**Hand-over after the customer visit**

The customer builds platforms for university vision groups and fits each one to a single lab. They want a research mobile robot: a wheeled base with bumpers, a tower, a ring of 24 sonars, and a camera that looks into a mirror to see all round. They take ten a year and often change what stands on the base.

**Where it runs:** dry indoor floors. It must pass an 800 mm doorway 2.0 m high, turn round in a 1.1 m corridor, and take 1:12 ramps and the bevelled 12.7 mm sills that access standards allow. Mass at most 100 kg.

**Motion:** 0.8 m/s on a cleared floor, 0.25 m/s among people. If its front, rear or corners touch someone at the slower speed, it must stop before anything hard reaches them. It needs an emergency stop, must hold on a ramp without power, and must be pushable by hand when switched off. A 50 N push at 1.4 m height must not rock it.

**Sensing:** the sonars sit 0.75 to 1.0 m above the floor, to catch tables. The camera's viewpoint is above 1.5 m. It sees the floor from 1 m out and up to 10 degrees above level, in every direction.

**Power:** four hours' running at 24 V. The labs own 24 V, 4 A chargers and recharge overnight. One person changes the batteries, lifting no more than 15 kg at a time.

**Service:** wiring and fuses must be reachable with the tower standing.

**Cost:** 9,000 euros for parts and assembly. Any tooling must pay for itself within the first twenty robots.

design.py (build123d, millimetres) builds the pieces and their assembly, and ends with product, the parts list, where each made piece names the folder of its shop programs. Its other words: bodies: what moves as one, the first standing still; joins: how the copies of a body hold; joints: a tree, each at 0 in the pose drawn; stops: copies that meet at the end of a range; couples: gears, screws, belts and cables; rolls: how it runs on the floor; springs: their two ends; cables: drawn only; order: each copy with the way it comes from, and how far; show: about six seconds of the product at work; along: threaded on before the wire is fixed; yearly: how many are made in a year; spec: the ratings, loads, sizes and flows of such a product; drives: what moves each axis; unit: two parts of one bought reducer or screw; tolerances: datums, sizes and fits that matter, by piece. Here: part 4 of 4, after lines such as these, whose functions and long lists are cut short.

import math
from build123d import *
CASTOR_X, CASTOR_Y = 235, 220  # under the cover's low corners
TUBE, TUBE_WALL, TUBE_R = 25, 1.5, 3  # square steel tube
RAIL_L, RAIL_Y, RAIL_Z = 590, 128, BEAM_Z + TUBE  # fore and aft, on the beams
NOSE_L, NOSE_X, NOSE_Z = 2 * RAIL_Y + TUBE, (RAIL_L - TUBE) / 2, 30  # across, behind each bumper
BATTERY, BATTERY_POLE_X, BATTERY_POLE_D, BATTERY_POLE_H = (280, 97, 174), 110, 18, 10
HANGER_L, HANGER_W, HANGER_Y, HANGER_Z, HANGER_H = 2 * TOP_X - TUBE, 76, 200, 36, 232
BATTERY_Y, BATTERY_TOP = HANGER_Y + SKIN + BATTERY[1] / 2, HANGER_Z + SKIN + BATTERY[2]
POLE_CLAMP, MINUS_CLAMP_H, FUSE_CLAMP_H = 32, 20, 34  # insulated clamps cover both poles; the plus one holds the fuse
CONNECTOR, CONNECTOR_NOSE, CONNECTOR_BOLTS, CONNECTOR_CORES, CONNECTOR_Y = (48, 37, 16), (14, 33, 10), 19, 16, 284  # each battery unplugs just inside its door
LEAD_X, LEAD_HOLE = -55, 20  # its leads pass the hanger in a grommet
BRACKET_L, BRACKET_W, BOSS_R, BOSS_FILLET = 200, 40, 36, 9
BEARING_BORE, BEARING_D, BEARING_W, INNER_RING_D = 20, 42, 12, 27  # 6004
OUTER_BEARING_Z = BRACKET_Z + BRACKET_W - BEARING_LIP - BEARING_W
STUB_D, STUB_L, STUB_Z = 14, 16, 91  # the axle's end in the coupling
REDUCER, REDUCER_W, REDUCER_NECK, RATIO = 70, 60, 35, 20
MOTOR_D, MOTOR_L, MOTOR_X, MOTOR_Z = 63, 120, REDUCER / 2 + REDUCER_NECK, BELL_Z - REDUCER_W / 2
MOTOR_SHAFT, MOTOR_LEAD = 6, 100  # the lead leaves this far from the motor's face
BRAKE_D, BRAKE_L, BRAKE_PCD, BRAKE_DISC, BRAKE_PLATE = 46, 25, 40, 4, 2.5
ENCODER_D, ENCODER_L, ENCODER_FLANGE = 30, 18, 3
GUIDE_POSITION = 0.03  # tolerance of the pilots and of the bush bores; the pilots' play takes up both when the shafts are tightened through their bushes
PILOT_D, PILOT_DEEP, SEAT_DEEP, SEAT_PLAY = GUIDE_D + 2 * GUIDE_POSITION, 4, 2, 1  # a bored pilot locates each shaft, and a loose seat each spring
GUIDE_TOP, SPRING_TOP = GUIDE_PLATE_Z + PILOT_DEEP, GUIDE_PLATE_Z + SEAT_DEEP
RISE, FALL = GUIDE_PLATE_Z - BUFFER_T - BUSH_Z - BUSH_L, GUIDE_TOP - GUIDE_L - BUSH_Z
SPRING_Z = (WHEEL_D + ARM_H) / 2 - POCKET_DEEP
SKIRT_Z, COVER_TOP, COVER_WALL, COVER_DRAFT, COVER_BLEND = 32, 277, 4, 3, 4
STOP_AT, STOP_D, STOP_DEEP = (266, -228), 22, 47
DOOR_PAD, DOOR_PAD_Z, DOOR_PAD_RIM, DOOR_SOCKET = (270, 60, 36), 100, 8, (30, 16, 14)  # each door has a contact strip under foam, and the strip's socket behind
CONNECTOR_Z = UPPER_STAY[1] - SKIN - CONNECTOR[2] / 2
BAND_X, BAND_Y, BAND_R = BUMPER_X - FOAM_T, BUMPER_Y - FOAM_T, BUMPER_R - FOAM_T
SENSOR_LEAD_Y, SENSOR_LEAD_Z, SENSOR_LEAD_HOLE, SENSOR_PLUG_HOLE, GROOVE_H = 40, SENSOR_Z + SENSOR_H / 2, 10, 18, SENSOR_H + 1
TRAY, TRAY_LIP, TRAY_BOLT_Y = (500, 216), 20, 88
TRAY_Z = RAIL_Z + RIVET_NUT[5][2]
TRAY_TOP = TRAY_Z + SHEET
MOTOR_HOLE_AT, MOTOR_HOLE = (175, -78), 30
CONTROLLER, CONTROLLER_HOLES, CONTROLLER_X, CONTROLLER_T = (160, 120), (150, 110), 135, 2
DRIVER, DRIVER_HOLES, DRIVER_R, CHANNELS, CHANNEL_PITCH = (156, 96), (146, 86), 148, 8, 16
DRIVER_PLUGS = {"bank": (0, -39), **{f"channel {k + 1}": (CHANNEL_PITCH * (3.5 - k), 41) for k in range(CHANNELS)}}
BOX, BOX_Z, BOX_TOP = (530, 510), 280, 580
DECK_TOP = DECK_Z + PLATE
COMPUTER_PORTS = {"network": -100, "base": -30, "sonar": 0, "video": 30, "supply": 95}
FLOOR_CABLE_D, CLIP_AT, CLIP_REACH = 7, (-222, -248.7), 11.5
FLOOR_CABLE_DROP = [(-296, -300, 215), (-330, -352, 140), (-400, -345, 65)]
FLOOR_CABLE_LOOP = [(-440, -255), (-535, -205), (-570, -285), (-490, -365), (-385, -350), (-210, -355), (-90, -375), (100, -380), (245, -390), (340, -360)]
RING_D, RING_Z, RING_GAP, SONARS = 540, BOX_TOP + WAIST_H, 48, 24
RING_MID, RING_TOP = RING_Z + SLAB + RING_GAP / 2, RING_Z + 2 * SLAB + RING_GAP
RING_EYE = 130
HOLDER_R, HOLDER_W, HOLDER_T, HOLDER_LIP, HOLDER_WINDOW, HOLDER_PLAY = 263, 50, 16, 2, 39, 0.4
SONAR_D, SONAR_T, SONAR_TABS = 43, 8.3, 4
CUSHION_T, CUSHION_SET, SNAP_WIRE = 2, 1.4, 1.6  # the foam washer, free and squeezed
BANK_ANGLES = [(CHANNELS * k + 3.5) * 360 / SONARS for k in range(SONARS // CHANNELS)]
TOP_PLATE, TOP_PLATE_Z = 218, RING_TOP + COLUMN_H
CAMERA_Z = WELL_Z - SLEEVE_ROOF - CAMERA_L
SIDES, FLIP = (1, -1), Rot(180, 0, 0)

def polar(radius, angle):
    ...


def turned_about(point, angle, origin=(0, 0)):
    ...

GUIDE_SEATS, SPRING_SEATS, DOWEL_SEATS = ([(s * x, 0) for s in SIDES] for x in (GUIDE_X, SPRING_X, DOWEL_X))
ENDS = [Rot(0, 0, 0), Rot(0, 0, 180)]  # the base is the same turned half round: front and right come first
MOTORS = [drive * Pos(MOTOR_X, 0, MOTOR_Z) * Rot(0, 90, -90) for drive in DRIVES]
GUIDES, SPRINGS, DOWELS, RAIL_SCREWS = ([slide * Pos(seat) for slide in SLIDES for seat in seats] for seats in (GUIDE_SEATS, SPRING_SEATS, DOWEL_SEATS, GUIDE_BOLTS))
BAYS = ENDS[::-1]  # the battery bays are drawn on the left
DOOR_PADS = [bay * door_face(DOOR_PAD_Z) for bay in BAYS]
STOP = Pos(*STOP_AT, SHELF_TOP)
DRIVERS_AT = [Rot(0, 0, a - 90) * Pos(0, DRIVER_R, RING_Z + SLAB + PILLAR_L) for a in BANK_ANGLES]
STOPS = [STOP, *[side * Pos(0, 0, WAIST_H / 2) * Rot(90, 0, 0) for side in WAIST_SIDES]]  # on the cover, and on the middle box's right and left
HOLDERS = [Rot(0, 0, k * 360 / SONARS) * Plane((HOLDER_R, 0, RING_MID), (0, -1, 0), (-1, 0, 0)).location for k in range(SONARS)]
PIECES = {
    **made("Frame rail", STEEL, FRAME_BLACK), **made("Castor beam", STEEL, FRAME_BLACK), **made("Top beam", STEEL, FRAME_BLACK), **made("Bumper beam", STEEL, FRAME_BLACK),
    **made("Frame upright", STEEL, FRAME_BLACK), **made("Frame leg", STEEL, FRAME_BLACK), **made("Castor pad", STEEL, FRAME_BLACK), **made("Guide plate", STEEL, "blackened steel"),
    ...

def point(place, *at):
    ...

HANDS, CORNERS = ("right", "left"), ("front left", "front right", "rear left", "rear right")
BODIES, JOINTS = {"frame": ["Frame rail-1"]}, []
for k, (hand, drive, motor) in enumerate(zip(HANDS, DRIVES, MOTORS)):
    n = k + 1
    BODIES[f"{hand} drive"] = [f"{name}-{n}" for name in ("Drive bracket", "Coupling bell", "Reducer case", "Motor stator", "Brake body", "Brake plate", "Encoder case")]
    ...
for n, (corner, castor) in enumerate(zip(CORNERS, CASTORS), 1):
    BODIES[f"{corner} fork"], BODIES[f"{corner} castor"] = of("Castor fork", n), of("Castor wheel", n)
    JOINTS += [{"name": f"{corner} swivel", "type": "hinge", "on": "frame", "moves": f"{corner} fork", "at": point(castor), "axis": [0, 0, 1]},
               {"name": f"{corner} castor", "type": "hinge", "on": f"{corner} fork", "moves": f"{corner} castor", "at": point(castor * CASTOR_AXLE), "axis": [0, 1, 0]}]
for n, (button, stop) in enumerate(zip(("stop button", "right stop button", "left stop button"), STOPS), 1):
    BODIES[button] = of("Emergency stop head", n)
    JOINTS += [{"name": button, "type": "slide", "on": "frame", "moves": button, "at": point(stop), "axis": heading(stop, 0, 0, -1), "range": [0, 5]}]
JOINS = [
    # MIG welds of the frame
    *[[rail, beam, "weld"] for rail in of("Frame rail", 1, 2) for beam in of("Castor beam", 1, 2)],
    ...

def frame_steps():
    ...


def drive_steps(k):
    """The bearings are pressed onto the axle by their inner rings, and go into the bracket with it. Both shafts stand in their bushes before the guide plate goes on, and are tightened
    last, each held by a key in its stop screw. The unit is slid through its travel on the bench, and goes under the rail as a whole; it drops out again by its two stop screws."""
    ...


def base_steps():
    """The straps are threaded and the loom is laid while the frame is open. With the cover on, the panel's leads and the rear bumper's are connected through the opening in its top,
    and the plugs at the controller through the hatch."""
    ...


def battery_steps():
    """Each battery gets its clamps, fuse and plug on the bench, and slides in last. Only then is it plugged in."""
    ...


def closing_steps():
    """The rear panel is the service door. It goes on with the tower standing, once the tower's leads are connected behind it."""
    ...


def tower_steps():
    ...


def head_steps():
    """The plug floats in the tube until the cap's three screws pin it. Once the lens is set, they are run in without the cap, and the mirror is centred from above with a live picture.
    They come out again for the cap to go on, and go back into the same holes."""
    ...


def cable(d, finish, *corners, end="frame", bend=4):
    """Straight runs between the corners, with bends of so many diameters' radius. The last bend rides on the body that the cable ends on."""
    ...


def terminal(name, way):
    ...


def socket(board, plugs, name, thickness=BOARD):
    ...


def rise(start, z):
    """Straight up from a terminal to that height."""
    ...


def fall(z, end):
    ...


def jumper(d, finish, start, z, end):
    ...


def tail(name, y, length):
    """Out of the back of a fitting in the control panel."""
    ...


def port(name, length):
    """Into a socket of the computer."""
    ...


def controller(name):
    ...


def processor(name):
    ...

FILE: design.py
def battery_lead(bay, side):
    """From the back of a battery's socket in through the hanger's grommet. side: 1 for the plus core, -1 for the minus."""
    x, y = LEAD_X - 3.2 * side, CONNECTOR_Y + side * CONNECTOR_CORES / 2
    return [point(bay, *at, CONNECTOR_Z) for at in ((-CONNECTOR[0] / 2, y), (x, y), (x, HANGER_Y - 30))]


def battery_cables():
    """Each battery's two leads to its plug; then the link between the sockets, and both ends of the pair to the block."""
    (right, left), z, back, low, cables = BAYS, CONNECTOR_Z, 1.5 * CONNECTOR[0] - CONNECTOR_NOSE[0], BATTERY_TOP + MINUS_CLAMP_H / 2, []
    plus, minus, wall = CONNECTOR_Y + CONNECTOR_CORES / 2, CONNECTOR_Y - CONNECTOR_CORES / 2, HANGER_Y + 9
    for bay in BAYS:
        ways = {"red": [(back, plus, z), (BATTERY_POLE_X, plus, z), (BATTERY_POLE_X, BATTERY_Y + POLE_CLAMP / 2, z)],
                "black": [(back, minus, z), (back + 24, minus, z), (back + 24, wall, low), (-BATTERY_POLE_X, wall, low), (-BATTERY_POLE_X, BATTERY_Y - POLE_CLAMP / 2, low)]}
        cables += [cable(5.5, finish, *(point(bay, *at) for at in way)) for finish, way in ways.items()]
    link, link_end = battery_lead(left, 1), battery_lead(right, -1)
    cables += [cable(5.5, "red", *link[:2], (link[2][0], 110, z), (link_end[2][0], 110, z), *link_end[1::-1])]
    minus, plus = battery_lead(left, -1), battery_lead(right, 1)
    cables += [cable(5.5, "black", *minus, (minus[2][0], 150, z - 12), (minus[2][0], 100, z - 12), *fall(z - 12, terminal("block", "battery")))]
    return cables + [cable(5.5, "red", *plus, (plus[2][0], -150, z - 22), (plus[2][0], -100, z - 22), (-60, -100, z - 22), *fall(z - 22, terminal("block", "from fuse")))]


def power_cables():
    cables = [
        cable(4, "red", *tail("switch", 0, 44), (-222, 18, 200), *fall(200, terminal("block", "to switch"))),
        cable(4, "red", *tail("switch", -7, 36), (-215, 25, 208), *fall(208, terminal("block", "from switch"))),
        cable(3, "green", *rise(terminal("block", "frame"), 184), (-150, -96, 184), *fall(184, (-CASTOR_X + 7, -TRAY_BOLT_Y, TRAY_TOP))),
        cable(3, "red", *tail("switch", 7, 22), (-250, -30, 216), *fall(216, terminal("charge fuse", "in"))),
        cable(3, "red", *tail("charge", -3, 50), (-232, 28, 186), *fall(186, terminal("charge fuse", "out"))),
        cable(3, "black", *tail("charge", 3, 30), (-225, 35, 196), *fall(196, terminal("block", "charge"))),
        cable(3, "red", *tail("release", 4, 24), (-225, 55, 212), *fall(212, terminal("block", "release"))),
        jumper(5.5, "red", terminal("block", "to contactor"), 209, terminal("contactor", "in")),
        jumper(5.5, "red", terminal("contactor", "out"), 207, terminal("block", "from contactor")),
        jumper(4, "grey", terminal("block", "controller"), 186, controller("supply")),
    ]
    for hand in HANDS:
        cables += [jumper(6, "grey", terminal("block", f"{hand} amplifier"), 193, terminal(f"{hand} amplifier", "supply"))]
    for name, y in (("12 V converter", 7), ("5 V converter", -7)):
        cables += [cable(6, "grey", *rise(terminal("block", name), 228), (-7, y, 228), (-7, y, 372), (-30, 18 * y, 372), *fall(372, terminal(name, "in")))]
    return cables + [cable(6, "grey", *rise(terminal("12 V converter", "out"), 358), (-30, COMPUTER_PORTS["supply"], 358), *port("supply", 25))]


def drive_cables(k):
    """Down through the tray's grommet to the motor, brake and encoder, which rise and fall with the bracket."""
    hand, end, motor = HANDS[k], ENDS[k], MOTORS[k]
    x, y = MOTOR_HOLE_AT
    leads = [(6, "black", terminal(f"{hand} amplifier", "motor"), 200, (x - 2, y - 6), MOTOR_D / 2 + 5, MOTOR_LEAD, 25),
             (3, "red", controller(f"{hand} brake"), 178, (x + 6, y + 1), BRAKE_D / 2, MOTOR_L + 12, 22),
             (4, "grey", controller(f"{hand} encoder"), 212, (x - 6, y + 2), ENCODER_D / 2, MOTOR_L + BRAKE_L + 10, 24)]
    command, signal = controller(f"{hand} amplifier"), terminal(f"{hand} amplifier", "signal")
    cables = [cable(4, "grey", *rise(command, 186), (CONTROLLER_X - 20, 1.4 * command[1], 186), *fall(186, signal))]
    for d, finish, start, z, hole, radius, along, out in leads:
        cables += [cable(d, finish, *rise(start, z), point(end, *hole, z), point(end, *hole, TRAY_Z - 18), point(motor, 0, -radius - out, along), point(motor, 0, -radius, along), end=f"{hand} drive")]
    return cables

def stop_cables():
    """Four cores to each contact strip, each stop button and the reset button, five to the brake release and two to the contactor's coil."""
    button, aisle, z = point(STOP, -5, 19, 6 - STOP_DEEP), NOSE_X - TUBE + 2, 194
    cables = [cable(4, "yellow", button, (aisle, -65, button[2]), (aisle, -65, z), *fall(z, controller("stop button"))),
              cable(3, "yellow", *rise(terminal("contactor", "coil"), 203), (-190, -98, 203), (-100, -98, 203), *fall(203, controller("contactor"))),
              cable(4, "grey", *tail("reset", 0, 22), *fall(222, controller("reset"))), cable(4, "grey", *tail("joystick", 0, 28), (-215, 70, 221), *fall(221, controller("joystick"))),
              cable(4, "grey", *tail("release", -3, 32), (-215, 45, 205), (-125, 33, 205), *fall(205, controller("release")))]
    for end, to, z in zip(ENDS, (controller("front bumper"), terminal("bumper socket", "plug")), (199, 176)):
        way = [point(end, BAND_X, SENSOR_LEAD_Y, SENSOR_LEAD_Z), point(end, RAIL_L / 2, SENSOR_LEAD_Y, SENSOR_LEAD_Z), point(end, RAIL_L / 2, SENSOR_LEAD_Y, z)]
        cables += [cable(4, "yellow", *way, *fall(z, to))]
    for hand, bay, pad in zip(HANDS, BAYS, DOOR_PADS):
        over = CONNECTOR_Z + 5  # above the battery's leads in their grommet
        way = [point(pad, 0, -DOOR_SOCKET[1] / 2, -COVER_WALL - DOOR_SOCKET[2] / 2),
               *(point(bay, *at) for at in ((0, 313, 150), (-34, 308, 205), (LEAD_X, 306, over), (LEAD_X, HANGER_Y - 30, over)))]
        cables += [cable(4, "yellow", *way, (way[-1][0] + 25, 0.8 * way[-1][1], 252), *fall(232, controller(f"{hand} door")))]
    right, left = ([point(stop, x, -19, 6 - STOP_DEEP) for x in (-5, 5)] for stop in STOPS[1:])
    cables += [cable(4, "yellow", *rise(right[0], 650), (-26, -40, 650), (-26, 40, 650), *fall(650, left[1])),
               cable(4, "yellow", *rise(left[0], 620), (0, 12, 620), (0, 12, 233), *fall(233, controller("tower stop")))]
    return cables + [cable(4, "yellow", *rise(terminal("bumper socket", "loom"), 178), (-160, 18, 178), (-140, -17, 182), (-100, -17, 190), *fall(190, controller("rear bumper")))]


def tower_cables():
    low, high, lens_foot = BOX_TOP - 100, BOX_TOP + 60, CAMERA_Z - 8
    cables = [
        cable(4, "grey", *rise(controller("serial"), 228), (8, -3, 228), (8, -3, DECK_TOP + 16), (0, COMPUTER_PORTS["base"], DECK_TOP + 34), *port("base", 34)),
        cable(4, "grey", *port("sonar", 20)[::-1], (6, -6, low), (6, -6, high), *fall(high, processor("serial"))),
        cable(5, "grey", *rise(terminal("5 V converter", "out"), 390), (-6, -6, low), (-6, -6, high), *fall(high, processor("supply"))),
        cable(5, "black", *port("video", 28)[::-1], (6, COMPUTER_PORTS["video"], 400), (6, 6, low), (6, 6, RING_TOP + 50), (2.5, 0, TOP_PLATE_Z - 50), (2.5, 0, lens_foot)),
        cable(3, "black", *rise(terminal("12 V converter", "out 2"), 390), (-6, 6, low), (-6, 6, RING_TOP + 50), (-3, 0, TOP_PLATE_Z - 50), (-3, 0, lens_foot)),
    ]
    for b, board in enumerate(DRIVERS_AT):
        eye, z = polar(RING_EYE / 2 - 20, BANK_ANGLES[b]), RING_MID + 14
        cables += [cable(5, "grey", *rise(processor(f"bank {b + 1}"), high + 20 * b), (*eye, RING_Z - 50), (*eye, z), *fall(z, socket(board, DRIVER_PLUGS, "bank")))]
        for k in range(CHANNELS):
            holder, tabs = HOLDERS[CHANNELS * b + k], HOLDER_LIP + CUSHION_SET + SONAR_T + SONAR_TABS
            cables += [cable(2, "black", *rise(socket(board, DRIVER_PLUGS, f"channel {k + 1}"), RING_MID + 6), point(holder, 0, 0, tabs + 14), point(holder, 0, 0, tabs))]
    return cables


def network_cable():
    """From the computer through its clip, out of the open corner of the lower box and over the bumper onto the floor."""
    clip, floor = DECK_TOP + 1.2 + FLOOR_CABLE_D / 2, FLOOR_CABLE_D / 2
    inside = [*port("network", 60)[::-1], (-26, -215, DECK_TOP + 60), (-110, CLIP_AT[1], clip), (-264, CLIP_AT[1], clip), (-294, CLIP_AT[1] - 3, clip - 1)]
    return cable(FLOOR_CABLE_D, "#d8d4c8", *inside, *FLOOR_CABLE_DROP, *[(x, y, floor) for x, y in FLOOR_CABLE_LOOP], bend=12)


# Supply rails
#   24 V, 30 A   two 12 V 38 Ah batteries in series, each with a 30 A fuse on its plus pole and a plug behind its door; the distribution block's minus is bonded to the frame at one tray screw
#   24 V, 24 A   motor rail, through the contactor: a 15 A way to each servo amplifier (12 A peak) and on to its motor, 2 x 1.5 mm2
#   24 V, 10 A   a way to the main switch: "on" feeds the controller and both converters; without the controller the contactor is open
#   24 V, 5 A    "charge" on the main switch, through the 5 A charge fuse to the charging socket's shrouded female contacts (7 A), for a 4 A charger
#   24 V, 2 A    a way that is always live, to the brake release
#   24 V, 1 A    base controller: the stop loop's relays; contactor coil (0.13 A) and two brakes (0.29 A each), fed through the stop loop and switched by transistors
#   5 V, 0.5 A   from the base controller's regulator: both encoders; 3.3 V from it for the joystick and the amplifiers' command inputs
#   12 V, 8 A    converter: computer and camera
#   5 V, 10 A    converter: sonar processor, its three driver boards and their 24 transducers
# The block's breakers and the controller's fuse reset themselves, so that the only fuses to change are the batteries', behind their doors, and the charge fuse, under the service opening.
# Stop loop: the three stop buttons, a self-holding relay and a relay for each bumper and each battery door lie in series; the buttons' second contacts break the coils' return. The open loop drops the contactor and
# applies both brakes. After a stop only the reset button restarts, and it bridges no bumper. A bumper's relay drops when its strip is pressed or a wire breaks, and is bridged only while
# both amplifiers are commanded away from that bumper: the robot backs off by itself, with the other bumper live.
# A door's relay drops in the same way, and also with the door unplugged. Nothing bridges it: the brake release lets the robot be pushed away.
# Directions: both motors are wired alike, and a high direction line turns a wheel clockwise, seen from its outer face. The units face opposite ways, so straight ahead is right high and
# left low, and straight back is left high and right low. Equal lines are a spin on the spot, and bridge no bumper.
# The top speed of 1 m/s is for a cleared floor. Among people the controller keeps the robot and each bumper corner to 0.25 m/s.
# The brake release frees both wheels for pushing, with the main switch off or the stop button down, and keeps the contactor open meanwhile.
# Signals: encoders, joystick and reset to the base controller; base controller and sonar processor to the computer by RS-232; camera to the computer by coaxial cable.
CABLES = battery_cables() + power_cables() + drive_cables(0) + drive_cables(1) + stop_cables() + tower_cables() + [network_cable()]


def show(leg=700, swing_round=120):
    def castors(angle):
        return {f"{corner} swivel": angle for corner in CORNERS}

    moves = [({"roll": leg}, 1.6), ({"roll": leg - swing_round, **castors(180)}, 0.7), ({"roll": 0}, 1.3), ({"roll": swing_round, **castors(360)}, 0.7), ({"roll": leg}, 1.3), ({"stop button": 5}, 0.4)]
    return [{"move": move, "seconds": seconds} for move, seconds in moves]


product = {
    "name": "Research mobile robot with sonar ring and mirror camera",
    "yearly": 10,
    "pieces": PIECES,
    "bodies": BODIES,
    "joins": JOINS,
    "joints": JOINTS,
    "stops": [{"joint": f"{hand} suspension", "at": at, "between": [f"Ball bush-{2 * n}", f"{stop}-{2 * n}"]} for n, hand in enumerate(HANDS, 1) for at, stop in ((RISE, "Rubber buffer"), (FALL, "Stop washer"))],
    "springs": [{"copy": f"Suspension spring-{k + 1}", "from": ["frame", point(seat, 0, 0, SPRING_TOP)], "to": [f"{HANDS[k // 2]} drive", point(seat, 0, 0, SPRING_Z)]} for k, seat in enumerate(SPRINGS)],
    # Both gear motors are alike and face opposite ways, so in straight travel their rotors turn opposite ways
    "couples": [{"follows": f"{hand} motor", "drive": f"{hand} wheel", "ratio": side * RATIO, "between": [f"Motor rotor-{n}", f"Reducer output-{n}"], "unit": True}
                for n, (hand, side) in enumerate(zip(HANDS, SIDES), 1)],
    "drives": [{"joint": f"{hand} wheel", "by": [f"Motor stator-{n}", f"Motor rotor-{n}"], "rated": 6, "peak": 12, "speed": 764, "brake": True} for n, hand in enumerate(HANDS, 1)],
    "rolls": {"along": [1, 0, 0], "wheels": [[f"{hand} wheel", f"Wheel tyre-{n}"] for n, hand in enumerate(HANDS, 1)] + [[f"{corner} castor", f"Castor wheel-{n}"] for n, corner in enumerate(CORNERS, 1)]},
    "tolerances": {
        "Drive bracket": {"general": "ISO 2768-mK", "features": [{"at": [0, 0, BRACKET_W / 2], "size": "H7", "ra": 1.6},
                                                                 *({"at": [x, 0, BRACKET_W / 2], "size": "H7", "position": GUIDE_POSITION} for x, _ in GUIDE_SEATS)]},
        "Guide plate": {"general": "ISO 2768-mK", "features": [{"at": [x, 0, PILOT_DEEP / 2], "d": PILOT_D, "size": "H7", "position": GUIDE_POSITION} for x, _ in GUIDE_SEATS]},
        "Wheel axle": {"general": "ISO 2768-mK", "features": [{"at": [BEARING_BORE / 2, 0, OUTER_BEARING_Z - STUB_Z], "size": [0, 0.015], "ra": 0.8}]},  # k6, which starts 0.002 over size
    },
    "cables": CABLES,
    "order": frame_steps() + drive_steps(0) + drive_steps(1) + base_steps() + tower_steps() + head_steps() + closing_steps() + battery_steps(),
    "show": show(),
    # The mass is an estimate: 50 kg for the base and 30 for the tower. The watts are the mean draw with the computer running. The load is a bump on a corner, twice the drives' peak thrust.
    "spec": {"size": [790, 740, 1812], "grams": 80000, "volts": 24, "watts": 150, "run_hours": 4,
             "loads": [{"on": "Bumper band-1", "newtons": 650, "way": [*polar(1, 225), 0], "at": [*turned_about((BAND_R, 0), 45, (BAND_X - BAND_R, BAND_Y - BAND_R)), SENSOR_LEAD_Z]}]},
}
